We need a six-axis industrial robot arm to sell through our dealers to training centres and small factories. They want one machine that can teach a class in the morning and tend a lathe in the afternoon. It should carry 6 kg, with the load's centre 120 mm out from the tool flange and 100 mm off its axis, and reach 1,611 mm from the first axis to the wrist centre. The base has to turn a full circle with no dead sector. I want at least 140 degrees a second on the three big axes and 300 on the wrist, repeating within 0.1 mm. If control is lost, the arm must stop the three big axes by itself, and it must hold its pose when power fails.

It bolts to our floor plate: four M20 at 420 by 360 mm, and two 16 mm pins 460 mm apart. The tool side is ISO 9409-1-40-4-M6. Our existing cabinet connects by one 40-contact power plug and one M23 data plug, plus two 4 mm air lines at 6 bar. Include a small air gripper for flat pieces 3 to 12 mm thick, up to 0.8 kg. Customers move the robot between rooms by fork-lift, without slings. Tines are 125 by 50 mm and spread to 950 mm between centres. Keep it under 290 kg complete. Expect dusty workshops, 5 to 40 °C.

We'll build 1,500 a year. It's a mid-priced product, so cost matters, but a robot that comes back costs us more. Dealers must be able to change a motor, the wrist or the cables on site with hand tools, and find the zero positions again. We're a machining and assembly shop. Tooling has to pay back at this volume, and hand finishing is our bottleneck, so give us as little of it as you can.

**Design reasoning**

I start with the load on the shoulder, because it sizes most of the machine. With the arm stretched out level I estimate 29 kg of link at 0.34 m, 30 kg of arm at 0.70 m, 10 kg of wrist and gripper at 1.40 m, and the 6 kg load at 1.585 m. That is 9.81 × 54.4, or about 530 N m. The elbow sees about 130 N m. At the wrist the load's lever is √(235² + 100²) = 255 mm, so the load alone puts 15 N m on the fourth axis and on the fifth, and the sixth holds 6 × 9.81 × 0.1 = 5.9 N m.

The reach splits into a shoulder 260 mm ahead of the first axis, a 680 mm link and a 670 mm forearm that lies 35 mm off the elbow axis: 260 + 680 + 671 = 1,611 mm. With no shoulder offset, each link would have to be about 805 mm long.

A spring or gas counterbalancer is the usual help for a shoulder. Here a 121:1 cycloidal reducer rated at 1,225 N m, with a 9 N m motor, gives 900 N m continuously against the 530. I leave the counterbalancer out, and with it a part that dealers would have to service. The first axis takes the same motor and reducer. The elbow has a 126:1 reducer and a 4.5 N m motor, rated at 410 N m. At 3,150 and 3,300 rpm these give 156 and 157 degrees a second. Each reducer's own angular-contact bearings carry its joint, so the link can stand on one side of the column and the arm, hollow and open to the cables.

**A full turn, and somewhere to stop**

A fixed stop can't give a full circle. Two 50 mm buffers and a 26 mm pin at 240 mm radius use up 126/240 rad, about 30 degrees. So the pin under the column pushes a slider ahead of it, from either side, until the slider meets a buffer. The axis then has ±185 degrees. The shoulder and elbow have plain buffers just past their ranges, and so has the fifth axis. The fourth and sixth are limited by the controller alone.

I estimate at least 320 J in the first axis at full speed and reach. A 40 × 50 polyurethane buffer takes about 280 J when squeezed to half, so it falls short there. At that squeeze it pushes with about 33 kN, and puts 11 kN m on the foot of the plate that carries the stop. Six M16 screws grip that foot with about 13 kN m, and a dowel and a diamond pin keep its place. These are the figures I most want to test. The shoulder's buffers fall short as well: thrown back at full stretch to 23.5° above level, the masses I began with make 52.7 kg m², bring ½ × 52.7 × 2.72² = 195 J and drop through 530 × cos 23.5° × 25/138 = 88 J more. Before release both axes need longer buffers: squeezed to half, they push no harder but take energy in proportion to length, so the first axis's 320 J alone asks for 50 × 320/280 = 57 mm. Its housing grows with them, and as the fork plates' straps pass the corners by only 4 mm, the straps must move outward. What the motors' rotors add has to be worked out, on all three axes. At its peak of 2,600 N m the shoulder's motor pushes with 2,600/0.138 = 19 kN, where a buffer averages 280/0.025 = 11 kN. The first axis's motor pushes with 2,200/0.24 = 9.2 kN, which leaves its buffer only 2 kN to stop the arm with, and the elbow's with 1,000/0.109 = 9.2 kN against an average of 70/0.015 = 4.7 kN. So all three drives must be cut at the ends of their ranges, within the 1.5/156 = 0.01 s before the buffer is met. The switches for this, and their way into the cabinet's stop circuit, have to be worked out.

**Three drives through one forearm**

The three wrist motors weigh 1.9 kg each and are 60 mm square and 152 mm long. Mounted at the wrist, they would add 5.7 × 9.81 × 1.35 = 75 N m at the shoulder. The drives could carry that, but the motors would not fit a wrist that is 114 mm across at the fork's collar. I put them behind the elbow, where they help to balance the forearm, and run three concentric tubes forward. The outer two are driven by toothed belts, the inner one straight from its motor.

Strain-wave reducers sit at the joints: 80:1, 100:1 and 50:1, rated at 34, 28 and 11 N m. The belts and bevel gears all come before them, so their play is divided by the ratio. The tubes slide on three stubs of the wrist, which lets the arm warm up without loading the bearings. It also lets the whole wrist come off once sixteen M5 screws and the gripper's hoses are undone. The price is a long drive train with six bevel gears and four belts. The inner tube should whirl at about 7,300 rpm and runs at up to 5,492, the smallest margin of the three.

**Cables that twist**

The first motor stands on its axis, so no cables can rise through the middle. They lie in a loop that rolls round the base's neck inside a 420 mm drum. From the column all but the first two motors' cables go into the hollow link, where 0.82 m hangs free and takes the elbow's 142 degrees each way by twisting: 173 degrees a metre. A steel tube then carries them round the elbow. It clears the link by only about 3 mm when an elbow buffer is squeezed to half, and the cables in the link flex a little tighter than I'd like, as on a 55 mm radius. Before release the gap must be set against the tolerances of casting and tube, and the radius against the cable makers' limits; if either fails, the tube's path or the cables must change. Beyond the tube the gripper's hoses run outside, with loops that must be let out before the wrist uses its whole range.

**What is cast and what is cut**

The base doesn't move, so its weight costs the drives nothing, and grey iron is right. Column, link and arm are A356 aluminium, sand-cast round cores. At 1,500 a year patterns and core boxes should pay back, where pressure dies this large would be hard to justify. The small wrist housings repeat well enough in gravity dies. Most cast walls have 1.5 degrees of draft, and the main machined faces about 3 mm of stock. Shafts are C45, turned and ground at their seats. The flat covers, the drum and the fork plates are laser-cut sheet and plate.

Most small plates and blocks are tumbled, and most large edges are broken on the mill. The drum shells and the long sides of the foot would need a hand file, so the shells are brush-deburred flat, before rolling, and the foot's edges are broken on the mill by a sprung cutter that follows the casting. Edges beside walls still need the file.

For the fork-lift, two plates screwed to the column's disc carry straps that leave 164 × 78 mm for each tine, 850 mm apart. The tines lift at about 0.4 m, nearer the centre of mass than a pocket at the floor would. But the plates turn with the column and sweep a radius of about 570 mm, so in a tight cell they should be taken off. The first axis's brake must also hold while the robot is carried.

**Building it and opening it again**

The first reducer joins base and column; then come the shoulder reducer and the link. Wrist and arm are built on the bench and joined to the link. The stop, connector box, fork plates and cable set follow; then the drum closes, and the first axis's stop pin goes in last.

A shaft seal in front of each large motor keeps the oil away from its brake. The first axis's motor lifts off without draining. At the shoulder the input gear comes out of the seal with the motor, so some oil must be drained first. The brake comes off too, and nothing would hold the arm's 530 N m. So the link is first cranked down, by the shaft end at the back of the motor, until it lies on its lower buffer, with the forearm level. The brake stays closed meanwhile and slips under the crank, so that it keeps hold of the arm. The link rests there with at most ((530 − 130) × cos 36.5° + 130)/0.138 = 3.3 kN, where the buffer bears 33 kN at half squeeze. The elbow loses its brake in the same way, so the forearm must first hang still below the joint. If the motor can't take it there, a 24 V battery with a motor plug, which comes with the robot, opens the brake while someone lets the wrist down by hand; without the load it weighs (130 − 53)/0.67 = 115 N there. Should either joint's brake stick fast, a tine of the fork-lift must hold the link, or at the elbow the forearm, before the motor is undone. The two belt motors stand on slides, and one hatch opens both belts. The drum comes off sideways in halves. Sprung probes that drop into notches find zero on the first four axes with a dial gauge; the last two have engraved marks. Changing the cable set is the slow job, as its contacts must be released one by one at the socket plate.

**Against the brief**

The model has none of the changes I call for above yet: it still has the 50 mm buffers, with the stop's housing and the fork plates' straps to suit them, and lacks the cut-offs for the three big axes' drives and the battery for the elbow's brake.

- Load: met on rated torque; 530 of 900 N m at the shoulder, about 130 of 410 at the elbow, and at the wrist, with some 3 kg of hand and gripper, 15 + 3 × 9.81 × 0.115 = 18 of 34 and of 28, and 5.9 of 11. How the wrist's bearings stand the tipping load is to be tested.
- Reach: met, 1,611 mm.
- Full turn: met, 370 degrees.
- Speed: met, 156 degrees a second on the big axes against 140, and 343, 362 and 659 on the wrist against 300.
- Repeating within 0.1 mm: to be tested. No joint has a second encoder at its output.
- Stopping by itself: missed at full speed and reach on the first axis, where the buffer takes about 280 of at least 320 J, and on the shoulder, where it meets at least 283 J; missed on the elbow too, as long as its drive can push with 9.2 kN against the buffer's 4.7.
- Holding on power failure: to be tested. Every motor has a spring-closed brake; the shoulder's must hold 530/121 = 4.4 N m.
- Mass: met, 259.5 of 290 kg with gripper and fork plates.
- Floor plate, tool flange, plugs and air lines: met in size, with 22 mm holes at 420 × 360 mm, 16 mm bores 460 mm apart, four M6 on a 40 mm circle, a 40-contact and an M23 socket, and two 4 mm fittings. Both bores are round, so one of your pins must be relieved or one bore slotted; that and your cabinet's pin plan I still have to ask you.
- Fork tines: met, 164 × 78 mm openings at 850 mm centres; when they move outward for the longer stop, they must stay within 950 mm.
- Gripper: met on thickness, 2 to 14 mm. With 70 N a jaw and friction of 0.2 it holds 28 N, 3.6 times the weight of 0.8 kg; the friction is to be tested.
- Dust and 5 to 40 °C: to be tested. The box and the gear rooms are sealed, but the drum is open by 5 to 9 mm at its top, and at the cable slot in the disc.
- Service on site: met in layout, slow for the cables; to be timed. The fifth axis's marks, misread by 0.1 mm, shift the load by 0.1 × 255/46 = 0.55 mm; if taught points can't bear that, it needs a probe too.
- Little hand finishing: partly missed, on edges beside walls; a slim undercutting tool on the mill must take these over.
- Tooling payback and cost: not costed; needs quotes before release.
- Few returns: not shown. The life of reducers, gears, belts and cables has to be worked out, then tested.

design.py (build123d, millimetres) builds the pieces and their assembly, and ends with product, the parts list, where each made piece names the folder of its shop programs. Its other words: bodies: what moves as one, the first standing still; joins: how the copies of a body hold; joints: a tree, each at 0 in the pose drawn; couples: gears, screws, belts and cables; followers: pushed along until they touch; order: each copy with the way it comes from, and how far; show: about six seconds of the product at work; stands: false if it is held, hung or bolted down; mounted: what a wall, door or bench holds; pushed: stays until it is moved on; yearly: how many are made in a year; spec: the ratings, loads, sizes and flows of such a product; drives: what moves each axis; tools: tool points with their payload; harnesses: wires and cables with their ends, holds and runs, cut to length; tolerances: datums, sizes and fits that matter, by piece. Part 1 of 5:

FILE: design.py
"""Six-axis jointed-arm robot: 6 kg payload, 1611 mm reach, with fork pockets and an air gripper."""
import math
from bisect import bisect
from contextlib import contextmanager
from functools import cache
from itertools import accumulate
from typing import NamedTuple

from build123d import *


# ---------------------------------------------------------------- Axes
SHOULDER_OUT, SHOULDER_UP = 260, 675
LINK_LENGTH = 680
ELBOW_DROP, FOREARM_LENGTH = 35, 670
HAND_LENGTH = 115
POSE = {"A1": 90, "A2": -63.5, "A3": 137, "A4": 0, "A5": -73.5, "A6": 0}
LIMITS = {"A1": (-185, 185), "A2": (-155, 35), "A3": (-130, 154), "A4": (-350, 350), "A5": (-130, 130), "A6": (-350, 350)}
RATIO = {"A1": 121, "A2": 121, "A3": 126, "A4": 80, "A5": 100, "A6": 50}

# ---------------------------------------------------------------- Fits and shop sizes
SLIP, WIDE_SLIP = 0.04, 0.03  # off a spigot, and off the pilots over 100 that centre a motor or reducer (g6)
SLIDE = 0.02  # off a shaft end that is plugged in, or floats in its bearing
SNUG, PRESS = 0.005, 0.012  # onto the short shafts and the motors' (k5), and onto the tubes (m5)
STUB_FIT = 0.01  # onto the wrist's two geared input shafts (k6)
HUB_FIT = 0.015  # off a bought hub's bore: P7
BOND = 0.02  # off a bearing's outer ring, for the retaining compound in its H7 seat
DRAFT, STOCK = 1.5, 3
LEAD_IN, SEAL_LEAD, SEAL_ANGLE = 0.5, 2, 30  # the long lead-in is for bores that an O-ring enters
SEAL_FLARE = round(2 * SEAL_LEAD * math.tan(math.radians(SEAL_ANGLE)), 2)
O_RING_CORD, O_RING_GROOVE, O_RING_DEPTH = 2.5, 3.4, 2
GASKET, GASKET_GAP = 1, 0.8  # free and squeezed
PITCH = {3: 0.5, 4: 0.7, 5: 0.8, 6: 1, 8: 1.25, 10: 1.5, 12: 1.75, 16: 2, 20: 2.5}
CLEAR = {3: 3.4, 4: 4.5, 5: 5.5, 6: 6.6, 8: 9, 10: 11, 12: 13.5, 16: 17.5, 20: 22}
HEAD = {3: 5.5, 4: 7, 5: 8.5, 6: 10, 8: 13, 10: 16, 12: 18, 16: 24, 20: 30}
SOCKET = {3: 2.5, 4: 3, 5: 4, 6: 5, 8: 6, 10: 8, 12: 10, 16: 14, 20: 17}
KEYS = {2: (2, 8), 5: (3, 12)}  # height and length by width; the 5 has the low form, for hollow shafts
KEY_DEPTH = {2: (1.2, 1), 5: (1.9, 2.3), 6: (3.5, 2.8), 8: (4, 3.3)}  # DIN 6885, in shaft and hub

# ---------------------------------------------------------------- Base and column
FOOT, FOOT_HEIGHT, ANCHOR_PITCH = (500, 450), 28, (420, 360)
DRUM_D, DRUM_WALL, DRUM_FOOT, DRUM_TOP = 420, 2, 50, 383
BASE_FLOOR, PEDESTAL = 70, 110
WALL_FACE, WALL_WIDTH, WALL_FOOT, WALL_TOP, WALL_PLATE = 229, 360, 10, 348, 15
ENTRY_X, ENTRY_Z, ENTRY_WINDOW = -15, 165, 84  # the cable gland of the box
BOX_LEFT, BOX_RIGHT, BOX_Z, BOX_DEPTH, BOX_HEIGHT, BOX_WALL, LID = -155, 95, 185, 110, 160, 8, 3
PANEL_X = -5  # the middle of the box's socket plate
DISC_D, DISC_UNDER, DISC_TOP = 524, 390, 409
CUP_R, WELL_D = 122, 212
RING_D, RING_FRONT, RING_BACK = 258, -22, 73
A1_SEAT, A2_SEAT, A3_SEAT = 356, 30, 44  # faces that the reducers' cases bear on
FLANGE_SEAT = 34  # from a reducer's seat back to the face that its motor flange bears on
LOOP_R = 160  # radius of the harness loop in the drum
POCKET_IN, POCKET_OUT, POCKET_LENGTH, POCKET_PLATE = 205, 545, 340, 10
STRAP_Y, STRAP_X, STRAP_SPAN, STRAP_DROP, STRAP_WIDTH, STRAP_WALL, STRAP_BEND = 425, 112, 180, 86, 75, 8, 12
CONDUIT_D, BUNDLE_D, HOLDER_HEIGHT, HOLDER_PITCH, HOLDER_FOOT = 36, 31, 32, 60, 8
GLAND_D, GLAND_OUT = 50, 20

# ---------------------------------------------------------------- End stops and mastering gauges
# Polyurethane buffers: diameter, length, stud and its length. Squeezed to half they take about 280, 70 and 15 J;
BUFFERS = {"Main buffer": (40, 50, 8, 10), "Elbow buffer": (30, 30, 8, 10), "Wrist buffer": (20, 15, 5, 6)}
OVERRUN = 1.5  # degrees from the end of a range to its buffer
STOP_PIN_D, STOP_PIN_LENGTH, A1_STOP_R = 26, 40, 240
MASTERING = {"A1": -20, "A2": -90, "A3": 90, "A4": 0, "A5": 0, "A6": 0}  # where a probe finds its notch, or two marks meet
GAUGE_BLOCK, GAUGE_SCREW, GAUGE_DOWELS = (46, 18, 18), 24, 18
LONG_PROBE, PROBE_GAP, NOTCH_PIN = 24, 1, (6, 8)

# ---------------------------------------------------------------- Link and arm
LINK_WALL, ARM_WALL = 10, 7
LINK_HUB_FACE, LINK_HUB_BACK, LINK_HEAD_FACE, LINK_HEAD_BACK = 76, 205, 48, 206
A2_STOP_R, A2_STOP_Y, A2_LUG = 138, 97, 28  # line of the buffers, and width of the lug between them
A3_STOP_R, A3_STOP_Y, A3_PIN_R, A3_PIN_SEAT = 109, 82, 114, 54
ARM_FRONT, ARM_REAR, ARM_STEP, MOTOR_PITCH = -405, 166, 134, 85
MOTOR_BELT = 25  # from a motor's flange to its belt, which is set to pull 120 N where the shaft is rated for 245
REAR_BEARING, INNER_BEARING, A4_BELT, A5_BELT = 76, 98, ARM_STEP - MOTOR_BELT, ARM_REAR - MOTOR_BELT  # along the arm
COVER_SHEET = 2
GUIDE_MOUTH, CABLE_BEND, TROUGH_D = 288, 134, 36  # on the elbow's axis, from where the cables swing in one wide arc into the link
MOTOR_SLIDE, SLIDE_TRAVEL = (86, 62, 8), 3  # each way, to hook on a belt and to tension it
TIE_POSTS, TIE_FACE = ((-73, 90), (54, 98)), -56
RAIL_OFF, RAIL_Z, RAIL_PLATE = 25, 124, 5  # the rail that the conduit is tied to

# ---------------------------------------------------------------- Wrist and gripper
A4_SEAT, FORK_REAR, FORK_COLLAR, FORK_D = 220, 190, 176, 114  # from the wrist centre
CHEEK_IN, CHEEK_SEAT, CHEEK_OUT, CROTCH = 32, 44, 50, 92
CHEEK_END_R, CHEEK_REAR_R, CHEEK_REAR, CHEEK_WAIST_R = 44, 42, 133, 190
BELT_COVER, BELT_ROOM, BELT_ROOM_WIDTH = 17, 14, 45
A5_APEX, A6_APEX, MITRE_BACK = 144, 118, 24
ROD_BEARING = 101
SWING_HALF, SWING_FRONT, A6_SEAT = 30, 77, 78
SUPPORT_BEARING = 16  # from the swing housing's middle to the bearing that faces its reducer
CAP, COLLAR = 6, 3  # a flat reducer's cap, and the collar with which it centres the reducer
BELT_PITCH, BELT_WIDTH, BELT_LAND, ARM_TEETH, WRIST_TEETH = 5, 9, 0.57, 26, 22  # HTD 5M
GROOVE_WIDTH, GROOVE_DEPTH, TIP_ROUND, BELT_BACK = 3.2, 2.2, 0.5, 1.15
# The roller on the back of each wrist belt; its eccentric sets the tension, and at full throw leaves 5 between the teeth of the two runs
ROLLER_X, ROLLER_Y, ROLLER_THROW = 68, 11, 2
GRIPPER_BACK, GRIPPER_FRONT, GRIPPER_WIDTH, GRIPPER_HEIGHT, JAW_STROKE = 12, 65, 42, 56, 6
FINGER, JAW_PAD, PAD_DROP = (37, 10, 54), (56, 26, 92), 14

X, Y, Z = Vector(1, 0, 0), Vector(0, 1, 0), Vector(0, 0, 1)
UP = (Align.CENTER, Align.CENTER, Align.MIN)
HERE, FLIP = Location(), Rot(180, 0, 0)


class Motor(NamedTuple):
    side: float
    corner: float
    length: float
    flange: float
    spigot: float
    pcd: float
    screw: int
    shaft: float
    shaft_length: float
    key: int
    sockets: tuple  # power, resolver: across and along the motor


LARGE_MOTOR = Motor(155, 196, 190, 14, 130, 165, 10, 24, 50, 8, ((0, -135), (0, -170)))
ELBOW_MOTOR = Motor(126, 160, 162, 11, 110, 130, 8, 19, 40, 6, ((0, -105), (0, -143)))
WRIST_MOTOR = Motor(60, 80, 152, 7, 50, 70, 5, 14, 30, 5, ((-28, -74), (2, -136)))
SOCKET_PAD, SOCKET_HEIGHT, PLUG_START, PLUG_LENGTH = 6, 18, 17, 60
SHAFT_CAP = 32, 15  # over a large motor's rear shaft end, by which its axis is cranked free


class Cyclo(NamedTuple):
    flange_d: float
    body: float
    pcd: float
    screw: int
    screws: int
    spigot: float
    flange: float
    out: float
    carrier: float
    out_pcd: float
    out_screw: int
    out_screws: int
    motor_face: float
    seal: tuple  # on the input gear's sleeve
    dowel: int
    motor: Motor


MAIN_GEAR = Cyclo(221, 186, 204, 10, 16, 22, 24, 58, 146, 110, 10, 12, 80, (35, 52, 7), 8, LARGE_MOTOR)
ELBOW_GEAR = Cyclo(159, 130, 145, 6, 16, 16, 18, 49, 90, 68, 8, 10, 114, (28, 40, 7), 6, ELBOW_MOTOR)
HOLLOW_BODY, HOLLOW_FLANGE, HOLLOW_PCD, HOLLOW_OUT, HOLLOW_OUT_D, HOLLOW_OUT_PCD = 74, 95, 84, 19, 62, 46  # strain wave unit 20
HOLLOW_IN, HOLLOW_IN_D, HOLLOW_IN_PCD = 31.5, 36, 30


class Flat(NamedTuple):
    """A flat strain wave unit, and the cap that carries it."""
    d: float
    length: float
    bore: float
    pcd: float
    out: float
    out_d: float
    out_angles: tuple
    cap_d: float
    cap_pcd: float


SWING_GEAR = Flat(70, 27, 52, 63, 29.5, 54, tuple(range(-120, 121, 40)), 84, 76)  # size 20, at A5
HAND_GEAR = Flat(62, 24, 44, 56, 26.5, 46, (75, 105, 165, 195, 255, 285), 78, 70)  # size 17, at A6
FLAT_OUT_PCD = 36
LOAD_CENTRE = 120, 100  # of the rated payload: out from the flange, and off its axis
BEARINGS = {"MR128": (8, 12, 3.5), "688": (8, 16, 5), "608": (8, 22, 7), "6200": (10, 30, 9), "6802": (15, 24, 5), "6703": (17, 23, 4), "6804": (20, 32, 7),
            "6805": (25, 37, 7), "6807": (35, 47, 7)}
ROD_SEAL, CROSS_SEAL, PINION_SEAL, TRUNNION_SEAL = (8, 12, 3), (10, 14, 3), (17, 28, 6), (40, 47, 4)


# ---------------------------------------------------------------- Places and patterns
def at(point, z=Z, x=None):
    """A place at a point, with its z along a direction."""
    return Location(Plane(point, x_dir=x or (Y if abs(Vector(z).X) > 0.99 else X), z_dir=z))


def up(height):
    return Pos(0, 0, height)


def spaced(count, start=0):
    return [start + 360 * k / count for k in range(count)]


def ring(place, pcd, angles):
    return [place * Rot(0, 0, a) * Pos(pcd / 2, 0, 0) for a in angles]


def corners(place, length, width):
    return [place * Pos(i * length / 2, j * width / 2, 0) for i, j in ((-1, -1), (1, -1), (1, 1), (-1, 1))]


def pair(place, pitch):
    return [place * Pos(i * pitch / 2, 0, 0) for i in (-1, 1)]


def radial(place, r, angles):
    return [p * Rot(0, 90, 0) for p in ring(place, 2 * r, angles)]


def case_ring(place, gear):
    return ring(place, gear.pcd, spaced(gear.screws, 180 / gear.screws))


def carrier_ring(place, gear):
    return ring(place, gear.out_pcd, spaced(gear.out_screws))


def carrier_pin(place, gear):
    """The pilot centres a reducer's carrier and the screws' grip carries its torque; one diamond pin between two of them clocks it."""
    return ring(place, gear.out_pcd, [180 / gear.out_screws])[0]


def cap_ring(place, gear):
    return ring(place, gear.cap_pcd, spaced(8))


def flat_ring(place, gear):
    return ring(place, gear.pcd, spaced(8, 22.5))


def motor_ring(place, motor):
    return ring(place, motor.pcd, spaced(4, 45))


# Each link's own frame: the arm reaches toward -x, and y lies along the shoulder's axis.
LINK = Pos(-SHOULDER_OUT, 0, SHOULDER_UP) * Rot(0, -90 - POSE["A2"], 0)
ARM = LINK * up(LINK_LENGTH) * Rot(0, 90 - POSE["A3"], 0) * up(-ELBOW_DROP)
WRIST = ARM * Pos(-FOREARM_LENGTH, 0, 0)
HAND = WRIST * Rot(0, -POSE["A5"], 0)
TOOL = HAND * Pos(-HAND_LENGTH, 0, 0)


# ---------------------------------------------------------------- Machined features
class Holes(NamedTuple):
    """Holes from their mouths down: "drill", "tap", "ream" or "sink" (flat-bottomed)."""
    name: str
    places: list
    d: float
    depth: float
    kind: str = "drill"
    through: bool = False
    fine: float = 0  # pitch of a fine thread

    @property
    def place(self):
        return self.places[0]

    @property
    def pitch(self):
        return self.fine or PITCH[self.d]

    @property
    def core(self):
        return round(self.d - (self.pitch if self.kind == "tap" else 0.2 * (self.kind == "ream")), 2)

    @property
    def core_depth(self):
        return self.depth + (2.5 * self.pitch if self.kind == "tap" else 0.6 * (self.kind == "ream"))


class Seat(NamedTuple):
    """A round face or bore, from its floor up. A fit has a lead-in at its mouth, a long one if it is sealed."""
    name: str
    place: Location
    d: float
    height: float
    cored: float = 0  # what is open already
    fit: bool = False
    sealed: bool = False

    @property
    def lead(self):
        """Width and depth of the lead-in."""
        return (SEAL_FLARE / 2, SEAL_LEAD) if self.sealed else (LEAD_IN * self.fit,) * 2


class Rim(NamedTuple):
    """A round spigot and the ledge round it, from the ledge up."""
    name: str
    place: Location
    d: float
    outer: float
    height: float


class Notch(NamedTuple):
    """A right-angled groove along x."""
    name: str
    place: Location
    length: float
    depth: float


class Pad(NamedTuple):
    """A flat, a pocket or a keyseat with round corners, from its floor up."""
    name: str
    place: Location
    length: float
    width: float
    height: float
    r: float = 10.5


def machine(features):
    """Cuts the features from the piece that is being built: faces and bores, then counterbores, then holes."""
    faces, sinks, holes = [], [], []
    for f in features:
        if isinstance(f, Holes):
            pilot = [(f.core, f.core_depth)] * (f.kind in ("tap", "ream") and not f.through)
            hole = spun([(0, -1), *(side := steps(-1, (f.d, f.depth), *pilot)), (0, side[-1][1])], FLIP)
            (sinks if f.kind == "sink" else holes).extend(p * hole for p in f.places)
        elif isinstance(f, Seat):
            r, (wide, deep) = f.d / 2, f.lead
            faces.append(spun([(0, 0), (r, 0), (r, f.height - deep), *[(r + wide, f.height)] * f.fit, (0, f.height)], f.place))
        elif isinstance(f, Rim):
            faces.append(f.place * sleeve(f.d, f.outer, 0, f.height))
        elif isinstance(f, Notch):
            faces.append(f.place * drafted(Plane.YZ, [(0, -f.depth), (f.depth + 1, 1), (-f.depth - 1, 1)], f.length / 2, 0))
        else:
            faces.append(block(f.place, f.length, f.width, f.height, f.r))
    for cuts in filter(None, (faces, sinks, holes)):
        add(cuts, mode=Mode.SUBTRACT)


def tapped(name, places, d, depth, through=False):
    return Holes(name, places, d, depth, "tap", through)


def cleared(name, places, screw, depth):
    return Holes(name, places, CLEAR[screw], depth, through=True)


def sunk(name, places, screw, depth, head):
    """Counterbored holes for cap screws."""
    return [Holes(name, places, HEAD[screw] + (0.5 if screw < 5 else 1), head, "sink"), cleared(name, [p * up(-head) for p in places], screw, depth - head)]


def hub_screw(d, bore, hub, z, angle=90):
    return tapped("set screw", radial(up(z), hub / 2, [angle]), d, (hub - bore) / 2 + 1, True)


def keyseat(d, z, width=2):
    return Pad("keyseat", at((round(d) / 2 - KEY_DEPTH[width][0], 0, z), X, Z), KEYS[width][1], width, KEY_DEPTH[width][0] + 0.2, width / 2)


def holder_spots(place, depth):
    """A holder's seat beside a tall wall: a row of spot faces."""
    return Holes("conduit holder seat", [place * Pos(x, 0, depth) for x in (-24, -8, 8, 24)], 30, depth, "sink")


def gauge_holes(place):
    """The screw's place, then the two dowels'; the probe is at the origin."""
    screw = place * Pos(-GAUGE_SCREW, 0)
    return screw, pair(screw, GAUGE_DOWELS)


def gauge_seat(place, height=12, width=22, r=4.5):
    screw, dowels = gauge_holes(place)
    return [Pad("gauge pad", place * Pos((GAUGE_BLOCK[1] - GAUGE_BLOCK[0]) / 2, 0), GAUGE_BLOCK[0] + 2 * r + 1, width, height, r),
            tapped("gauge", [screw], 5, 7), Holes("gauge dowels", dowels, 4, 5, "ream")]


def notch_seat(top, proud=0):
    """The hole for a notch pin, whose top stands so far above the face."""
    return Holes("notch pin", [top * up(-proud)], NOTCH_PIN[0], NOTCH_PIN[1] - proud)


def pin_seat(face, gear):
    """In the piece that is screwed to a reducer's carrier; face looks out of the carrier."""
    return Holes("carrier pin", [carrier_pin(face, gear) * FLIP], gear.dowel, gear.dowel + 0.5, "ream")


# ---------------------------------------------------------------- Plain bodies
def spun(points, place=HERE):
    """A solid of revolution through (radius, height) corners; a third number rounds that corner."""
    with BuildPart() as solid:
        with BuildSketch(Plane.XZ):
            add(outline(points))
        revolve(axis=Axis.Z)
    return place * solid.part


def outline(points):
    """A face through (x, y) corners; a third number rounds that corner."""
    turn = sum(a[0] * b[1] - a[1] * b[0] for a, b in zip(points, [*points[1:], points[0]]))
    with BuildSketch() as face:
        Polygon(*[p[:2] for p in points[::1 if turn > 0 else -1]], align=None)
        for x, y, r in (p for p in points if len(p) > 2):
            fillet(face.vertices().sort_by_distance((x, y, 0))[0], r)
    return face.sketch


def block(place, length, width, height, r=0, taper=0):
    with BuildPart() as solid:
        with BuildSketch():
            if 2 * r == width:
                SlotOverall(length, width)
            elif r:
                RectangleRounded(length, width, r)
            else:
                Rectangle(length, width)
        extrude(amount=height, taper=taper)
    return place * solid.part


def drafted(plane, points, reach, draft=DRAFT):
    """A prism that narrows both ways from a casting's parting plane."""
    with BuildPart() as solid:
        extrude(plane * outline(points), amount=reach, both=True, taper=draft)
    return solid.part


def roof(place, pull, size=240):
    """What lies behind a cast end face, which falls away both ways from the parting."""
    return drafted(Plane(place.position, x_dir=Plane(place).z_dir, z_dir=pull), [(-size, -size), (0, -size), (0, size), (-size, size)], size)


def blended(a, b, r):
    """Two bodies as one, with a fillet where they meet."""
    both = (a + b).solid()
    return both.fillet(r, new_edges(a, b, combined=both))


def boss(place, d, height, draft=4):
    return spun([(0, 0), (d / 2 + height * math.tan(math.radians(draft)), 0), (d / 2, height, 2), (0, height)], place)


def sleeve(bore, d, start, end):
    return spun([(bore / 2, start), (d / 2, start), (d / 2, end), (bore / 2, end)])


def o_ring_groove(d, z):
    return sleeve(d - 2 * O_RING_DEPTH, d + 1, z - O_RING_GROOVE / 2, z + O_RING_GROOVE / 2)


def face_groove(place, bore):
    """For an O-ring of this bore in a flat face."""
    middle = bore + O_RING_CORD
    return place * sleeve(middle - O_RING_GROOVE, middle + O_RING_GROOVE, -O_RING_DEPTH, 1)


def rounded(length, width, r):
    return [(i * length / 2, j * width / 2, r) for i, j in ((-1, -1), (1, -1), (1, 1), (-1, 1))]


class Gasket(NamedTuple):
    outside: list
    inside: list
    screws: list
    hole: float = CLEAR[4]


def gasket(shape):
    with BuildPart() as sheet:
        with BuildSketch():
            add(outline(shape.outside))
            add(outline(shape.inside), mode=Mode.SUBTRACT)
            with Locations(*shape.screws):
                Circle(shape.hole / 2, mode=Mode.SUBTRACT)
        extrude(amount=GASKET)
    return sheet.part


def steps(z, *runs):
    """(radius, height) corners from runs of (diameter, end) or, for a taper, (diameter, diameter, end)."""
    points = []
    for *d, end in runs:
        points += [p for p in ((d[0] / 2, z), (d[-1] / 2, end)) if p not in points[-1:]]
        z = end
    return points


class Turned(NamedTuple):
    outside: list
    inside: list = []
    edge: float = LEAD_IN

    def side(self, way):
        """The outer (1) or inner (-1) contour, with a chamfer on each edge that stands out."""
        line = self.outside if way > 0 else self.inside
        if not line:
            return [(0, self.outside[0][1]), (0, self.outside[-1][1])]
        line, points = [Vector(p) for p in [(line[0][0] - 9 * way, line[0][1]), *line, (line[-1][0] - 9 * way, line[-1][1])]], []
        for a, b, c in zip(line, line[1:], line[2:]):
            u, v, size = (b - a).normalized(), (c - b).normalized(), min(self.edge, 0.4 * (b - a).length, 0.4 * (c - b).length)
            points += [b - u * size, b + v * size] if b.X and way * u.cross(v).Z > 0.9 else [b]
        return [(round(p.X, 4), round(p.Y, 4)) for p in points]

    def solid(self):
        return spun(self.side(1) + self.side(-1)[::-1])


def keyway(d, width=2):
    """Cuts a hub's keyway, toward +x, through the piece that is being built."""
    Box(d / 2 + KEY_DEPTH[width][1], width, 400, align=(Align.MIN, Align.CENTER, Align.CENTER), mode=Mode.SUBTRACT)


# ---------------------------------------------------------------- Flowing bodies
def section(x, y0, y1, half, power):
    """The outline across x: y0 to y1 on the parting, half as high to each side. Power 2 is an ellipse, 6 nearly square."""
    y, wide, edges = (y0 + y1) / 2, (y1 - y0) / 2, []
    lean = half * math.tan(math.radians(DRAFT))
    turns = [k * math.pi / 400 for k in range(401)]
    rise = [math.sin(t) ** (2 / power) if 0 < k < 400 else 0 for k, t in enumerate(turns)]
    for high in (half, -half):
        fine = [Vector(x, y + (wide - lean * r) * math.copysign(abs(math.cos(t)) ** (2 / power), math.cos(t)), high * r) for t, r in zip(turns, rise)]
        run = [0, *accumulate((b - a).length for a, b in zip(fine, fine[1:]))]
        spots = [(bisect(run, s := run[-1] * k / 12) - 1, s) for k in range(1, 12)]
        points = [fine[0], *(fine[i] + (fine[i + 1] - fine[i]) * ((s - run[i]) / (run[i + 1] - run[i])) for i, s in spots), fine[-1]]
        ways = [Vector(0, -lean, way * high).normalized() * (run[-1] / 12) for way in (1, -1)]
        edges.append(Edge.make_spline(points, ways, parameters=list(range(13)), scale=False))
    return Wire(edges)


def even(rows, count):
    """Rows at even steps, on curves that pass through the given ones and never overshoot them."""
    rates = [[(v - u) / (b[0] - a[0]) for u, v in zip(a, b)] for a, b in zip(rows, rows[1:])]
    slopes = [rates[0], *([2 * p * q / (p + q) if p * q > 0 else 0 for p, q in zip(a, b)] for a, b in zip(rates, rates[1:])), rates[-1]]
    out = []
    for i in range(count):
        x = rows[0][0] + (rows[-1][0] - rows[0][0]) * i / (count - 1)
        k = min(bisect([r[0] for r in rows], x), len(rows) - 1) - 1
        h = rows[k + 1][0] - rows[k][0]
        t = (x - rows[k][0]) / h
        out.append([(1 + 2 * t) * (1 - t) ** 2 * a + t * (1 - t) ** 2 * h * p + t * t * (3 - 2 * t) * b + t * t * (t - 1) * h * q
                    for a, b, p, q in zip(rows[k], rows[k + 1], slopes[k], slopes[k + 1])])
    return out


def flowing(rows, plane, wall=0, count=24):
    """A smooth solid through rows of section sizes; with a wall, the room inside it."""
    return Solid.make_loft([plane * section(x, y0 + wall, y1 - wall, half - wall, n) for x, y0, y1, half, n in even(rows, count)])


# ================================================================ Base frame
A1_GEAR = up(A1_SEAT) * FLIP
NECK_FACE = A1_SEAT - MAIN_GEAR.out
NECK_FLANGE = 22
BASE_HOLDER = Rot(0, 0, 45) * Pos(LOOP_R, 0, PEDESTAL)
BOX_SEAT = at((PANEL_X, WALL_FACE, BOX_Z), Y)
BOX_ENTRY = at((ENTRY_X, WALL_FACE, ENTRY_Z), -Y)
ANCHORS = corners(up(FOOT_HEIGHT - 2), *ANCHOR_PITCH)
# A1's stop puts up to 33 kN and 11 kN m on the box carrier's foot. Its six screws grip with 13 kN m, and a hardened dowel and a diamond pin keep A1's mastering notch in its place
WALL, WALL_ROW, WALL_DOWEL = at((0, WALL_FACE, 0), -Y), 32, (16, 40)
DOWEL_SUNK = 12  # in the carrier, where a step keeps the dowel in; the smaller hole behind it lets out the air and takes a drift
WALL_SCREWS, WALL_DOWELS = [Pos(side * x, WALL_ROW) for side in (-1, 1) for x in (76, 104, 160)], pair(Pos(0, WALL_ROW), 264)
BASE_DRAINS = cleared("drains", ring(up(BASE_FLOOR), 330, spaced(8, 22.5)), 6, 15)
BOX_PITCH = 132, 80  # a straight driver reaches all four through the socket plate's window
BOX_SCREWS = corners(BOX_SEAT, *BOX_PITCH)
SHELL_SCREWS, DRUM_SCREW_Z = (-60, 0, 60), 60
DRUM_SCREWS = radial(up(DRUM_SCREW_Z), DRUM_D / 2 - DRUM_WALL, [a + turn for turn in (0, 180) for a in SHELL_SCREWS])
FRAME_EARTH, LOCK_WASHER, LUG = Pos(30, 192, BASE_FLOOR), 0.8, 0.8
# A1's oil drains through the middle of the reducer's carrier, and out at the side of the neck
DRAIN_DROP, DRAIN_R, DRAIN_O_RING = 12, 89, 20
A1_DRAIN, = radial(up(NECK_FACE - DRAIN_DROP), DRAIN_R, [15])
BASE_CUTS = [
    Pad("mounting face", FLIP, FOOT[0] + 30, FOOT[1] + 30, STOCK + 1),
    Holes("locating bores", pair(FLIP, 460), 16, FOOT_HEIGHT, "ream", True),
    Holes("anchor spot faces", [p * up(3) for p in ANCHORS], 40, 3, "sink"),
    cleared("anchors", corners(FLIP, *ANCHOR_PITCH), 20, FOOT_HEIGHT),
    Seat("neck face", up(NECK_FACE + 6), 190, STOCK + 1, 120),
    Seat("carrier pilot", up(NECK_FACE), MAIN_GEAR.carrier, 6, fit=True),
    Holes("carrier screw seats", carrier_ring(up(NECK_FACE - NECK_FLANGE - 6) * FLIP, MAIN_GEAR), 22, 6, "sink"),
    cleared("carrier screws", carrier_ring(up(NECK_FACE), MAIN_GEAR), 10, NECK_FLANGE),
    pin_seat(A1_GEAR * up(MAIN_GEAR.out), MAIN_GEAR),
    Seat("drain O-ring", up(NECK_FACE - O_RING_DEPTH), DRAIN_O_RING + 2 * O_RING_CORD, O_RING_DEPTH), Holes("oil drain", [up(NECK_FACE)], 9, DRAIN_DROP + 4.5, "sink"),
    Rim("drum seat", up(DRUM_FOOT), DRUM_D - 2 * DRUM_WALL - 0.2, 459, BASE_FLOOR - DRUM_FOOT),
    Pad("box carrier seat", Pos(0, WALL_FACE - WALL_PLATE + 12, WALL_FOOT), WALL_WIDTH + 30, 24, DRUM_FOOT - WALL_FOOT),
    holder_spots(BASE_HOLDER, 3)]
BASE_JIG = [tapped("drum screws", DRUM_SCREWS, 6, 12), tapped("conduit holder", pair(BASE_HOLDER, HOLDER_PITCH), 6, 10),
            tapped("box carrier", [WALL * p * up(WALL_PLATE) * FLIP for p in WALL_SCREWS], 16, 29), tapped("earth screw", [FRAME_EARTH], 8, 13),
            Holes("box carrier dowels", [WALL * p * up(WALL_PLATE) * FLIP for p in WALL_DOWELS], WALL_DOWEL[0], WALL_DOWEL[1] - DOWEL_SUNK - 0.5, "ream"),
            Holes("drain plug", [A1_DRAIN], 10, 10, "tap", fine=1), Holes("drain channel", [A1_DRAIN], 8, DRAIN_R)]


def base_casting():
    plinth, ledge, top = DRUM_D / 2 - DRUM_WALL + 2.5, DRUM_FOOT + 2.5, NECK_FACE + 6 + STOCK
    with BuildPart() as base:
        add(block(up(-STOCK), *FOOT, FOOT_HEIGHT + STOCK, 40, 2))
        fillet(base.edges().group_by(Axis.Z)[-1], 3)
        add(spun([(0, 20), (214.5, 20), (213.5, ledge, 1.5), (plinth, ledge), (plinth - 0.5, BASE_FLOOR, 3), (104, BASE_FLOOR, 14), (88, top, 3),
                  (69, top), (68, NECK_FACE + STOCK), (0, NECK_FACE + STOCK)]))
        add(block(Pos(0, WALL_FACE - WALL_PLATE + STOCK - 55, 20), WALL_WIDTH - 8, 110, DRUM_FOOT - 21, 8, DRAFT))
        add(block(BASE_HOLDER * up(-44), 88, 38, 46, 8, 3))
    return base.part


def base_core():
    under = NECK_FACE - NECK_FLANGE - 2
    return spun([(0, -STOCK), (188, -STOCK), (185, BASE_FLOOR - 15, 8), (89, BASE_FLOOR - 15, 20), (73, under, 5), (0, under)])


def make_base_frame():
    with BuildPart() as base:
        add(base_casting())
        add(base_core(), mode=Mode.SUBTRACT)
        machine([BASE_DRAINS, *BASE_CUTS, *BASE_JIG])
    return base.part


# The drum is two shells that come off sideways, for the harness loop and the A1 oil plugs. Each runs from +y round +x
DRUM_NOTCH, DRUM_NOTCH_TOP = 14, ENTRY_Z + 40  # each shell's share of the notch behind the box carrier, in degrees
SHELL_ARC, SEAM_SCREW, SEAM_Z, SEAM_PLATE = 179.7, 2.5, 277, 10
SHELL_HOLES = [cleared("foot screws", radial(up(DRUM_SCREW_Z), DRUM_D / 2, SHELL_SCREWS), 6, 2 * DRUM_WALL),
               cleared("seam screws", radial(up(SEAM_Z), DRUM_D / 2, (90 - SEAM_SCREW, SEAM_SCREW - 90)), 5, 2 * DRUM_WALL)]
SEAM_JIG = [tapped("seam screws", radial(up(SEAM_PLATE / 2), DRUM_D / 2 - DRUM_WALL, (90 - SEAM_SCREW, 90 + SEAM_SCREW)), 5, 11, True)]


def drum_shell(notch_side):
    with BuildPart() as shell:
        with BuildSketch(Plane.YZ):
            with Locations((DRUM_D / 2, DRUM_FOOT)):
                Rectangle(DRUM_WALL, DRUM_TOP - DRUM_FOOT, align=(Align.MAX, Align.MIN))
        revolve(axis=-Axis.Z, revolution_arc=SHELL_ARC)
        reach = DRUM_D * math.tan(math.radians(DRUM_NOTCH))
        extrude(outline([(0, 0), (reach, notch_side * DRUM_D), (-reach, notch_side * DRUM_D)]), amount=DRUM_NOTCH_TOP, mode=Mode.SUBTRACT)
        machine(SHELL_HOLES)
    return shell.part


def make_right_drum_shell():
    return drum_shell(1)


def make_left_drum_shell():
    return drum_shell(-1)


def make_seam_block():
    with BuildPart() as seam:
        with BuildSketch():
            with Locations((0, DRUM_D / 2 - DRUM_WALL)):
                RectangleRounded(44, 20, 6)
            Circle(DRUM_D / 2 - DRUM_WALL, mode=Mode.INTERSECT)
        extrude(amount=SEAM_PLATE)
        machine(SEAM_JIG)
    return seam.part


# ================================================================ Box carrier, with the trailing stop of A1
# A1 turns more than a full circle, so the column's pin pushes a slider ahead of it, from either side, until that meets a buffer.
STOP_ROOM, STOP_SIDE, STOP_WALL, STOP_END = 42, 17, 14, 24
BULGE_ROOM, BULGE_WINDOW = (44, 64), 48  # squeezed to half, a buffer swells to 57, and to 62 at its waist: through the housing, and through the carrier behind it
SLIDER, HORN, HORN_OFF = (70, 41.4), (24, 28, 53), 23  # length and side; length, width and height; from the slider's middle
STOP_TRAVEL = round(A1_STOP_R * math.sin(math.radians(LIMITS["A1"][1] + OVERRUN - 180)) + (STOP_PIN_D + HORN[0]) / 2)
STOP_REACH = STOP_TRAVEL + SLIDER[0] / 2 + BUFFERS["Main buffer"][1]
STOP_SIZE = 2 * (STOP_REACH + STOP_END), STOP_ROOM + 2 * STOP_SIDE, STOP_ROOM + STOP_WALL
TRAILING_STOP = at((HORN_OFF, WALL_FACE, WALL_TOP - STOP_SIZE[1] / 2), Y, -X)  # its y is up
STOP_PITCH, STOP_SINK, STOP_DOWEL = 2 * STOP_REACH + STOP_END, 10.5, (10, 24)
STOP_SCREWS, STOP_DOWELS = corners(up(STOP_SIZE[2]), STOP_PITCH, 50), pair(HERE, STOP_PITCH)
BULGE_PLACES = pair(HERE, 2 * STOP_REACH - BULGE_ROOM[0])
STOP_BUFFERS = [at((side * STOP_REACH, 0, STOP_ROOM / 2), X * -side) for side in (-1, 1)]
STOP_HOUSING_CUTS = [Pad("slider room", up(STOP_ROOM) * FLIP, 2 * STOP_REACH, STOP_ROOM, STOP_ROOM),
                     Pad("horn slot", Pos(HORN_OFF, (STOP_ROOM + STOP_SIDE) / 2, HORN[1] + 0.6) * FLIP, 2 * STOP_TRAVEL + HORN[0] + 60, 40, HORN[1] + 0.6),
                     *[Pad("room to bulge", p * up(-0.5), *BULGE_ROOM, STOP_SIZE[2] + 0.5) for p in BULGE_PLACES],
                     Pad("way to the seam screws", Pos(HORN_OFF, -STOP_SIZE[1] / 2, -0.5), 50, 22, STOP_SIZE[2] + 0.5),
                     *sunk("screws", STOP_SCREWS, 10, STOP_SIZE[2], STOP_SINK), Holes("dowels", [p * FLIP for p in STOP_DOWELS], STOP_DOWEL[0], STOP_DOWEL[1] / 2 + 0.5, "ream")]
STOP_HOUSING_JIG = [tapped("buffers", [p * up(-STOP_END) * FLIP for p in STOP_BUFFERS], 8, STOP_END, True)]
TONGUE_PLATE = 10  # the carrier's tongue is milled thinner, for the stop pin to pass
A1_GAUGE_R = WALL_FACE - WALL_PLATE + TONGUE_PLATE / 2
A1_NOTCH = at((0, A1_GAUGE_R, DISC_TOP - LONG_PROBE - PROBE_GAP), Z, Y)
STOP_ON_WALL = WALL.inverse() * TRAILING_STOP
WALL_CUTS = [Pad("way for the stop pin", Pos(0, WALL_TOP + 24, WALL_PLATE - TONGUE_PLATE) * FLIP, 64, 50, WALL_PLATE - TONGUE_PLATE)]
WALL_BOX_SCREWS = tapped("box screws", [WALL.inverse() * p for p in BOX_SCREWS], 8, WALL_PLATE, True)
WALL_DOWEL_SEATS = [Holes("stop dowels", [STOP_ON_WALL * p for p in STOP_DOWELS], STOP_DOWEL[0], DOWEL_SUNK, "ream"),
                    Holes("base dowels", [p * up(WALL_PLATE) for p in WALL_DOWELS], WALL_DOWEL[0], DOWEL_SUNK - 1, "ream")]
WALL_JIG = [WALL_BOX_SCREWS, tapped("stop screws", [STOP_ON_WALL * p * up(-STOP_SIZE[2]) for p in STOP_SCREWS], 10, WALL_PLATE, True),
            *[Holes("drift holes", f.places, f.d - 4, WALL_PLATE, through=True) for f in WALL_DOWEL_SEATS], *WALL_DOWEL_SEATS, notch_seat(WALL.inverse() * A1_NOTCH, 2)]
WALL_WAIST = -105, 155


def box_carrier_blank():
    half, under, tongue = WALL_WIDTH / 2, WALL_TOP - STOP_SIZE[1], A1_NOTCH.position.Z - 2
    left, right = ([(side * half, WALL_FOOT, 2), (side * half, DRUM_FOOT + 4, 8), (waist, 100, 20), (waist, under - 30, 20),
                    *[(HORN_OFF + side * STOP_SIZE[0] / 2, z, 4) for z in (under, WALL_TOP)], (side * 15, WALL_TOP, 4), (side * 15, tongue, 4)] for side, waist in zip((-1, 1), WALL_WAIST))
    with BuildPart() as blank:
        with BuildSketch():
            add(outline(right + left[::-1]))
            with Locations((ENTRY_X, ENTRY_Z)):
                Circle(ENTRY_WINDOW / 2, mode=Mode.SUBTRACT)
            with Locations((0, SEAM_Z)):
                SlotOverall(32, 13, mode=Mode.SUBTRACT)  # to reach the drum's seam screws
            with Locations(*((STOP_ON_WALL * p).position for p in BULGE_PLACES)):
                RectangleRounded(BULGE_ROOM[0], BULGE_WINDOW, 8, mode=Mode.SUBTRACT)
            with Locations(*WALL_SCREWS):
                Circle(CLEAR[16] / 2, mode=Mode.SUBTRACT)
        extrude(amount=WALL_PLATE)
    return blank.part


def make_box_carrier():
    with BuildPart() as carrier:
        add(box_carrier_blank())
        machine(WALL_CUTS + WALL_JIG)
        add([spun([(0, 0), (f.core / 2, 0), (0, -0.3 * f.core)], p * up(-f.core_depth)) for f in WALL_DOWEL_SEATS for p in f.places], mode=Mode.SUBTRACT)  # drill points
    return carrier.part


def make_stop_housing():
    with BuildPart() as housing:
        Box(*STOP_SIZE, align=UP)
        machine(STOP_HOUSING_CUTS + STOP_HOUSING_JIG)
    return housing.part


SLIDER_TOP = at((0, SLIDER[1] / 2, 0), Y)
SLIDER_CUTS = [Pad("behind the horn", SLIDER_TOP * Pos(0, -HORN[1] - 15), SLIDER[0] + 24, 30, HORN[2]),
               Pad("beside the horn", SLIDER_TOP * Pos(HORN_OFF - HORN[0] / 2 - 32, -HORN[1] / 2), 64, HORN[1] + 24, HORN[2])]


def make_stop_slider():
    with BuildPart() as slider:
        with Locations((0, HORN[2] / 2)):
            Box(SLIDER[0], SLIDER[1] + HORN[2], SLIDER[1], align=UP)
        machine(SLIDER_CUTS)
    return slider.part


# ================================================================ Connector box: a length of rectangular tube with two lids and a socket plate, each on a gasket
BOX = Pos(0, WALL_FACE + BOX_DEPTH / 2, BOX_Z)
BOX_ENDS = [at((BOX_LEFT, 0, 0), -X), at((BOX_RIGHT, 0, 0), X)]
BOX_PANEL, PANEL, PANEL_WINDOW, PANEL_PITCH = at((PANEL_X, BOX_DEPTH / 2, 0), Y), (184, 140), (162, 112), (152, 128)
LID_PITCH, BOARD, BOARD_PITCH, STANDOFF = (BOX_DEPTH - 24, BOX_HEIGHT - BOX_WALL), (86, 136, 1.6), (76, 126), 8
BOX_FRONT = BOX.inverse() * BOX_SEAT * FLIP
BOX_CUTS = [
    Seat("gland hole", BOX.inverse() * BOX_ENTRY * up(-BOX_WALL - 1), GLAND_D + 0.4, BOX_WALL + 1),
    cleared("base screws", corners(BOX_FRONT, *BOX_PITCH), 8, BOX_WALL),
    Pad("panel window", BOX_PANEL * up(-BOX_WALL - 1), *PANEL_WINDOW, BOX_WALL + 1, 12),
    tapped("panel screws", corners(BOX_PANEL, *PANEL_PITCH), 4, BOX_WALL, True)]
BOX_JIG = [tapped("lid screws", corners(end, *LID_PITCH), 4, 9) for end in BOX_ENDS]
MOTOR_SOCKET, MOTOR_SOCKET_HOLE, MOTOR_SOCKET_PITCH = Pos(-45, 0), (36, 82), (32, 103)  # size 16 bulkhead housing
DATA_SOCKET, AIR_INLETS, EARTH_STUD = Pos(10, -32), [Pos(10, 8), Pos(10, 32)], Pos(55, 30)
LID_GASKET = Gasket(rounded(BOX_DEPTH - 1, BOX_HEIGHT, 10), rounded(BOX_DEPTH - 2 * BOX_WALL, BOX_HEIGHT - 2 * BOX_WALL, 2), corners(HERE, *LID_PITCH))
PANEL_GASKET = Gasket(rounded(*PANEL, 6), rounded(*PANEL_WINDOW, 12), corners(HERE, *PANEL_PITCH))


def make_lid_gasket():
    return gasket(LID_GASKET)


def make_panel_gasket():
    return gasket(PANEL_GASKET)


def make_connector_box():
    with BuildPart() as box:
        with BuildSketch(Plane.YZ.offset(BOX_LEFT)):
            RectangleRounded(BOX_DEPTH, BOX_HEIGHT, 10)
            RectangleRounded(BOX_DEPTH - 2 * BOX_WALL, BOX_HEIGHT - 2 * BOX_WALL, 10 - BOX_WALL, mode=Mode.SUBTRACT)
        extrude(amount=BOX_RIGHT - BOX_LEFT)
        machine(BOX_CUTS + BOX_JIG)
    return box.part


def make_end_lid():
    with BuildPart() as lid:
        with BuildSketch():
            RectangleRounded(BOX_DEPTH - 1, BOX_HEIGHT + 2, 10)
            with GridLocations(*LID_PITCH, 2, 2):
                Circle(CLEAR[4] / 2, mode=Mode.SUBTRACT)
        extrude(amount=LID)
    return lid.part


def make_board_lid():
    with BuildPart() as lid:
        add(make_end_lid())
        with GridLocations(*BOARD_PITCH, 2, 2):
            Hole(2.1)  # for clinch standoffs
    return lid.part


def make_socket_plate():
    with BuildPart() as plate:
        with BuildSketch():
            RectangleRounded(*PANEL, 6)
            with GridLocations(*PANEL_PITCH, 2, 2):
                Circle(CLEAR[4] / 2, mode=Mode.SUBTRACT)
            with Locations(MOTOR_SOCKET):
                RectangleRounded(*MOTOR_SOCKET_HOLE, 3, mode=Mode.SUBTRACT)
                with GridLocations(*MOTOR_SOCKET_PITCH, 2, 2):
                    Circle(CLEAR[4] / 2, mode=Mode.SUBTRACT)
            for places, d in (([DATA_SOCKET], 20.4), (AIR_INLETS, 12.4), ([EARTH_STUD], 8.4)):
                with Locations(*places):
                    Circle(d / 2, mode=Mode.SUBTRACT)
        extrude(amount=LID)
    return plate.part


def make_resolver_board():
    with BuildPart() as board:
        with BuildSketch():
            Rectangle(*BOARD[:2])
            with GridLocations(*BOARD_PITCH, 2, 2):
                Circle(1.6, mode=Mode.SUBTRACT)
        extrude(amount=BOARD[2])
    return board.part


# ================================================================ Rotating column
SHOULDER = at((-SHOULDER_OUT, 0, SHOULDER_UP), Y)
A2_GEAR = SHOULDER * up(A2_SEAT)
# Height; front edge; the cheek's two faces; where it swells toward the motor cup, and its two faces there.
COLUMN_ROWS = [(396, -218, 52, 84, -128, 112, 116), (440, -240, 38, 78, -140, 94, 104), (500, -290, 27, 73, -156, 66, 88),
               (560, -342, 20, 70, -172, 32, 74), (630, -378, 18, 68, -180, 19, 68), (700, -380, 18, 68, -180, 19, 68)]
COLUMN_SIDE = [(-420, 380), (160, 380), (160, 515), (-40, 590, 150), (-135, 690), (-420, 690)]
HUMP_ROWS = [(100, 304, 526, 34, 2.6), (150, 330, 500, 28, 2.6), (200, 374, 456, 22, 2.6), (246, 402, 412, 14, 2.6)]
COLUMN_WINDOW = [(-254, 492, 5), (-170, 520, 5), (-170, 444, 5)]
COLUMN_SLOT = [(-14, 424, 8), (22, 424, 8), (22, 480, 8), (-14, 480, 8)]
HUMP_ROOM = [(95, 430), (122, 430), (130, 412, 6), (204, 412, 6), (150, 480, 20), (95, 500)]
COLUMN_HUB = 422  # top of the ring that the A1 reducer is screwed to
UNDER_HOLDER = Rot(0, 0, -60) * Pos(LOOP_R, 0, DISC_UNDER + 3) * FLIP
DISC_HOLDER = Pos(-40, 163, DISC_TOP) * Rot(0, 0, 90)
DISC_SLOT = Rot(0, 0, 45) * Pos(166, 0, DISC_UNDER) * Rot(0, 0, 90) * FLIP
BRANCH_HOLDER = Rot(0, 0, -48) * Pos(166, 0, DISC_TOP)
POCKETS = [Rot(0, 0, a) * up(DISC_TOP) for a in (0, 180)]
POCKET_SCREWS = [Pos(x, POCKET_IN + 22) for x in (-75, -25, 25, 75)]
# Each A2 buffer stands on a cast abutment, along the way of the link's lug; x points outward.
A2_ABUTMENTS = [(SHOULDER * Rot(0, 0, -180 - end - side * OVERRUN) * Pos(A2_STOP_R, -side * (A2_LUG / 2 + BUFFERS["Main buffer"][1])), side) for end, side in zip(LIMITS["A2"], (-1, 1))]
A2_STOP_PLACES = [place * at((0, 0, A2_STOP_Y), Y * side) for place, side in A2_ABUTMENTS]
ABUTMENT, ABUTMENT_TOP, FRONT_ROOT = (72, 36), A2_STOP_Y + 20, 36
A1_PIN = Rot(0, 0, 270 - POSE["A1"]) * Pos(A1_STOP_R, 0, DISC_UNDER) * FLIP
A2_FLANGE_ANGLES = [0, 67.5, 90, 112.5, 180, 247.5, 270, 292.5]
A2_GAUGE_R, A2_GAUGE_Y = 139, 52
COLUMN_GAUGES = [Rot(0, 0, 90 + MASTERING["A1"] - POSE["A1"]) * at((A1_GAUGE_R, 0, DISC_TOP), Z, -X), at((-SHOULDER_OUT, A2_GAUGE_Y, SHOULDER_UP + A2_GAUGE_R), -Y)]

COLUMN_CUTS = [
    Seat("A1 flange seat", up(DISC_UNDER) * FLIP, 240, 6, 170),
    Seat("A1 flange bore", up(COLUMN_HUB + 6) * FLIP, MAIN_GEAR.body, COLUMN_HUB + 6 - DISC_UNDER, 176, True),
    tapped("A1 case screws", case_ring(up(DISC_UNDER) * FLIP, MAIN_GEAR), 10, 20),
    Pad("harness slot", DISC_SLOT * up(-28), 150, 62, 31, 31),
    holder_spots(UNDER_HOLDER, 5), tapped("conduit holder", pair(UNDER_HOLDER, HOLDER_PITCH), 6, 10),
    Seat("ring back", SHOULDER * up(RING_BACK), RING_D + 4, 16, 210),
    *[Pad("buffer seat", place * Pos(0, side * 12, RING_BACK), 72, 24, ABUTMENT_TOP - RING_BACK) for place, side in A2_ABUTMENTS],
    Seat("A2 case seat", A2_GEAR, 224, RING_BACK - A2_SEAT, 176),
    Seat("A2 bore", A2_GEAR * up(-FLANGE_SEAT - 4), MAIN_GEAR.body, FLANGE_SEAT + 4, 176, True, True),
    tapped("A2 case screws", case_ring(A2_GEAR, MAIN_GEAR), 10, 23),
    Seat("stop pin seat", A1_PIN, 48, 4),
    Seat("A2 flange seat", A2_GEAR * up(-FLANGE_SEAT) * FLIP, 234, 22, 176),
    Seat("A2 bore", A2_GEAR * up(SEAL_LEAD + 1 - FLANGE_SEAT) * FLIP, MAIN_GEAR.body, SEAL_LEAD + 1, 176, True, True),
    tapped("A2 flange screws", ring(A2_GEAR * up(-FLANGE_SEAT) * FLIP, MAIN_GEAR.pcd, A2_FLANGE_ANGLES), 6, 13),
    *[Pad("fork pocket pad", p * Pos(0, POCKET_IN + 33), 350, 70, 9) for p in POCKETS],
    holder_spots(DISC_HOLDER, 8), holder_spots(BRANCH_HOLDER, 8), *gauge_seat(COLUMN_GAUGES[0]), gauge_seat(COLUMN_GAUGES[1], A2_GAUGE_Y - RING_FRONT, 22, 10.5)[0]]
COLUMN_JIG = [tapped(name, [p * up(DISC_UNDER - DISC_TOP) * FLIP for p in places], d, DISC_TOP - DISC_UNDER, True) for name, d, places in (
    ("fork pocket screws", 10, [p * q for p in POCKETS for q in POCKET_SCREWS]), ("conduit holders", 6, pair(DISC_HOLDER, HOLDER_PITCH) + pair(BRANCH_HOLDER, HOLDER_PITCH)))]
COLUMN_JIG += [tapped("buffers", A2_STOP_PLACES, 8, 14), tapped("stop pin", [A1_PIN], 20, 28, True), cleared("probe", COLUMN_GAUGES[:1], 5, LONG_PROBE), *gauge_seat(COLUMN_GAUGES[1])[1:]]


def column_body(wall=0):
    """The cheek and the cup round the A1 motor as one loft; with a wall, the room inside."""
    sections = []
    for z, front, near, far, waist, near_waist, far_waist in even(COLUMN_ROWS, 11):
        halves, cup, nose = [], CUP_R - 1.8 * wall, front + 1.3 * wall
        for side, face, swell in ((-1, near - wall, near_waist - wall), (1, far - wall, far_waist - wall)):
            points = [(nose, 0), (nose + 5, 0.7 * face), (nose + 30, face), ((nose + 30 + waist) / 2, 0.6 * face + 0.4 * swell), (waist, swell),
                      *[(cup * math.cos(math.radians(a)), cup * math.sin(math.radians(a))) for a in (125, 90, 60, 30, 0)]]
            halves.append(Edge.make_spline([Vector(x, side * y, z) for x, y in points], [Vector(0.04 * face, side * 0.8 * face), Vector(2, -side * 62)],
                                           parameters=list(range(10)), scale=False))
        sections.append(Wire(halves))
    return Solid.make_loft(sections) & drafted(Plane.XZ, [(x, z - 1.3 * wall, *r) for x, z, *r in COLUMN_SIDE], 140)


def shoulder_ring():
    r = RING_D / 2
    return spun([(0, RING_FRONT), (r - 1, RING_FRONT, 6), (r, 0), (r - 2, RING_BACK + STOCK, 3), (0, RING_BACK + STOCK)], SHOULDER)


def abutment(which, root, top=ABUTMENT_TOP, more=0):
    """From its root to its top along the shoulder's axis, clear of the link's hub."""
    place, side = A2_ABUTMENTS[which]
    foot = place * Pos(-13, side * (4 - ABUTMENT[1] / 2), root) * (FLIP if top < root else HERE)
    hub_room = spun([(0, RING_BACK + 2), (RING_D / 2 + 2.5, RING_BACK + 2), (RING_D / 2 + 4, 120), (0, 120)], SHOULDER)
    return block(foot, ABUTMENT[0] + more, ABUTMENT[1] + more, abs(top - root), 6, DRAFT) - hub_room


@cache
def column_casting():
    disc, pad = (sleeve(0, d, 370, 430) & drafted(Plane.XZ, [(-300, under), (300, under), (300, top), (-300, top)], 270, 1.1)
                 for d, under, top in ((DISC_D, DISC_UNDER - 2, DISC_TOP + 7), (230, DISC_UNDER - 5, DISC_TOP)))
    hump = split(flowing(HUMP_ROWS, Plane.XZ, count=8), Plane.XY.offset(DISC_UNDER + 9))
    body = blended(blended(disc, hump, 8), column_body(), 8)
    with BuildPart() as column:
        add([body, pad, shoulder_ring()])
        add([abutment(0, 0), abutment(0, 0, -6), abutment(1, FRONT_ROOT)])
        x, _, z = gauge_holes(COLUMN_GAUGES[1])[0].position
        for way, reach in ((Y, RING_BACK), (-Y, 6)):  # ear for the A2 gauge
            add(block(at((x, 0, z - 6), way), 36, 32, reach, 5, DRAFT))
    return column.part


@cache
def column_core():
    with BuildPart() as core:
        add(column_body(10))
        split(bisect_by=Plane.XY.offset(COLUMN_HUB + 2), keep=Keep.TOP)
        add(SHOULDER * sleeve(0, RING_D - 6, -60, 120), mode=Mode.SUBTRACT)
        add(spun([(0, 375), (90, 375), (90, COLUMN_HUB), (WELL_D / 2, COLUMN_HUB, 5), (WELL_D / 2, 688), (0, 688)]))
        extrude(Plane.XZ * outline(COLUMN_WINDOW), amount=125, both=True)
        extrude(Plane.XZ * outline(COLUMN_SLOT), amount=130)
        extrude(Plane.XZ * outline(HUMP_ROOM), amount=14, both=True)
    return core.part


def ring_core():
    back = A2_SEAT - FLANGE_SEAT - STOCK
    return spun([(0, -110), (123, -110), (119, RING_FRONT - 1), (114, RING_FRONT - 1), (113, back, 3), (89.6, back), (89.3, 0), (90.3, A2_SEAT + STOCK), (108, A2_SEAT + STOCK, 3), (109.5, RING_BACK + 4), (0, RING_BACK + 4)], SHOULDER)


def make_rotating_column():
    with BuildPart() as column:
        add(column_casting())
        add([column_core(), ring_core()], mode=Mode.SUBTRACT)
        machine(COLUMN_CUTS + COLUMN_JIG)
    return column.part


# The motor flanges stand in their reducer's frame.
MOTOR_FACE = up(-MAIN_GEAR.motor_face) * FLIP
INPUT_SEAL = -52
OIL_ROOM = [(LARGE_MOTOR.spigot, -76), (MAIN_GEAR.seal[1], INPUT_SEAL), (46, -50), (148, 166, -42)]
OIL_DISH = [(34.5, -40), (36, -68, 4), (70, -68, 4), (71.5, -40)]
A1_FLANGE = Turned(steps(-MAIN_GEAR.motor_face, (MAIN_GEAR.body - WIDE_SLIP, -FLANGE_SEAT), (MAIN_GEAR.flange_d, 0)),
                   steps(-MAIN_GEAR.motor_face, *OIL_ROOM, (166, -23), (MAIN_GEAR.body, -3), (MAIN_GEAR.body, MAIN_GEAR.body + 2, 0)), 1)
A2_FLANGE = Turned(steps(-MAIN_GEAR.motor_face, (190, -50), (222, -FLANGE_SEAT), (MAIN_GEAR.body - WIDE_SLIP, -24)), steps(-MAIN_GEAR.motor_face, *OIL_ROOM, (166, -24)), 1)
A2_O_RING = -29
MOTOR_O_RING = 138  # keeps water out at the motor's face
A1_OIL, A2_OIL = radial(up(-24), 109, (0, 180)), radial(up(-62), 79, (-90, 0, 90))  # fill and vent; fill, level and drain
A1_FLANGE_CUTS = [cleared("case screws", case_ring(HERE, MAIN_GEAR), 10, FLANGE_SEAT), tapped("motor screws", motor_ring(MOTOR_FACE, LARGE_MOTOR), 10, 18),
                  *(f for p in A1_OIL for f in (Holes("oil plug seat", [p * up(2)], 16, 2, "sink"), Holes("oil plug", [p], 10, 27, "tap", True, 1)))]
A2_FLANGE_CUTS = [*[Pad("square boss", p, 22, 140, 31) for p in ring(up(-50) * FLIP, 180, spaced(4))],
                  *sunk("column screws", ring(up(-50) * FLIP, MAIN_GEAR.pcd, A2_FLANGE_ANGLES), 6, 16, 7),
                  tapped("motor screws", motor_ring(MOTOR_FACE, LARGE_MOTOR), 10, 18), *(Holes("oil plug", [p], 10, 10, "tap", True, 1) for p in A2_OIL)]


def make_a1_motor_flange():
    with BuildPart() as flange:
        add(A1_FLANGE.solid())
        add([spun(OIL_DISH), face_groove(MOTOR_FACE, MOTOR_O_RING)], mode=Mode.SUBTRACT)
        machine(A1_FLANGE_CUTS)
    return flange.part


def make_a2_motor_flange():
    with BuildPart() as flange:
        add(A2_FLANGE.solid())
        add([o_ring_groove(MAIN_GEAR.body, A2_O_RING), spun(OIL_DISH), face_groove(MOTOR_FACE, MOTOR_O_RING)], mode=Mode.SUBTRACT)
        machine(A2_FLANGE_CUTS)
    return flange.part


def make_pocket_plate():
    half = [(110, POCKET_IN, 8), (POCKET_LENGTH / 2, 320, 20), (POCKET_LENGTH / 2, POCKET_OUT, 10)]
    with BuildPart() as plate:
        extrude(outline(half + [(-x, y, r) for x, y, r in half[::-1]]), amount=POCKET_PLATE)
        with Locations(*POCKET_SCREWS):
            Hole(CLEAR[10] / 2)
    return plate.part


def make_pocket_strap():
    out, inner, floor, r = STRAP_SPAN / 2, STRAP_SPAN / 2 - STRAP_WALL, STRAP_WALL, STRAP_BEND
    with BuildPart() as strap:
        extrude(Plane.XZ * outline([(-out, STRAP_DROP), (-out, 0, r + floor), (out, 0, r + floor), (out, STRAP_DROP), (inner, STRAP_DROP), (inner, floor, r),
                                    (-inner, floor, r), (-inner, STRAP_DROP)]), amount=STRAP_WIDTH / 2, both=True)
    return strap.part


# ================================================================ Link arm
LINK_PLANE = Plane((0, 0, 0), x_dir=Z, z_dir=-X)
LINK_ROWS = [(10, 114, 190, 72, 3), (70, 98, 208, 84, 3), (135, 118, 240, 88, 3.2), (220, 140, 260, 85, 3.5), (420, 144, 256, 79, 3.5),
             (530, 136, 248, 77, 3.3), (610, 108, 214, 72, 3), (670, 116, 192, 54, 3)]
HUB, HEAD_AXIS = at((0, 0, 0), Y), at((0, 0, LINK_LENGTH), Y)
HUB_SEAT, HUB_WEB, HEAD_SEAT, HEAD_WEB = A2_SEAT + MAIN_GEAR.out, 18, A3_SEAT + ELBOW_GEAR.out, 16
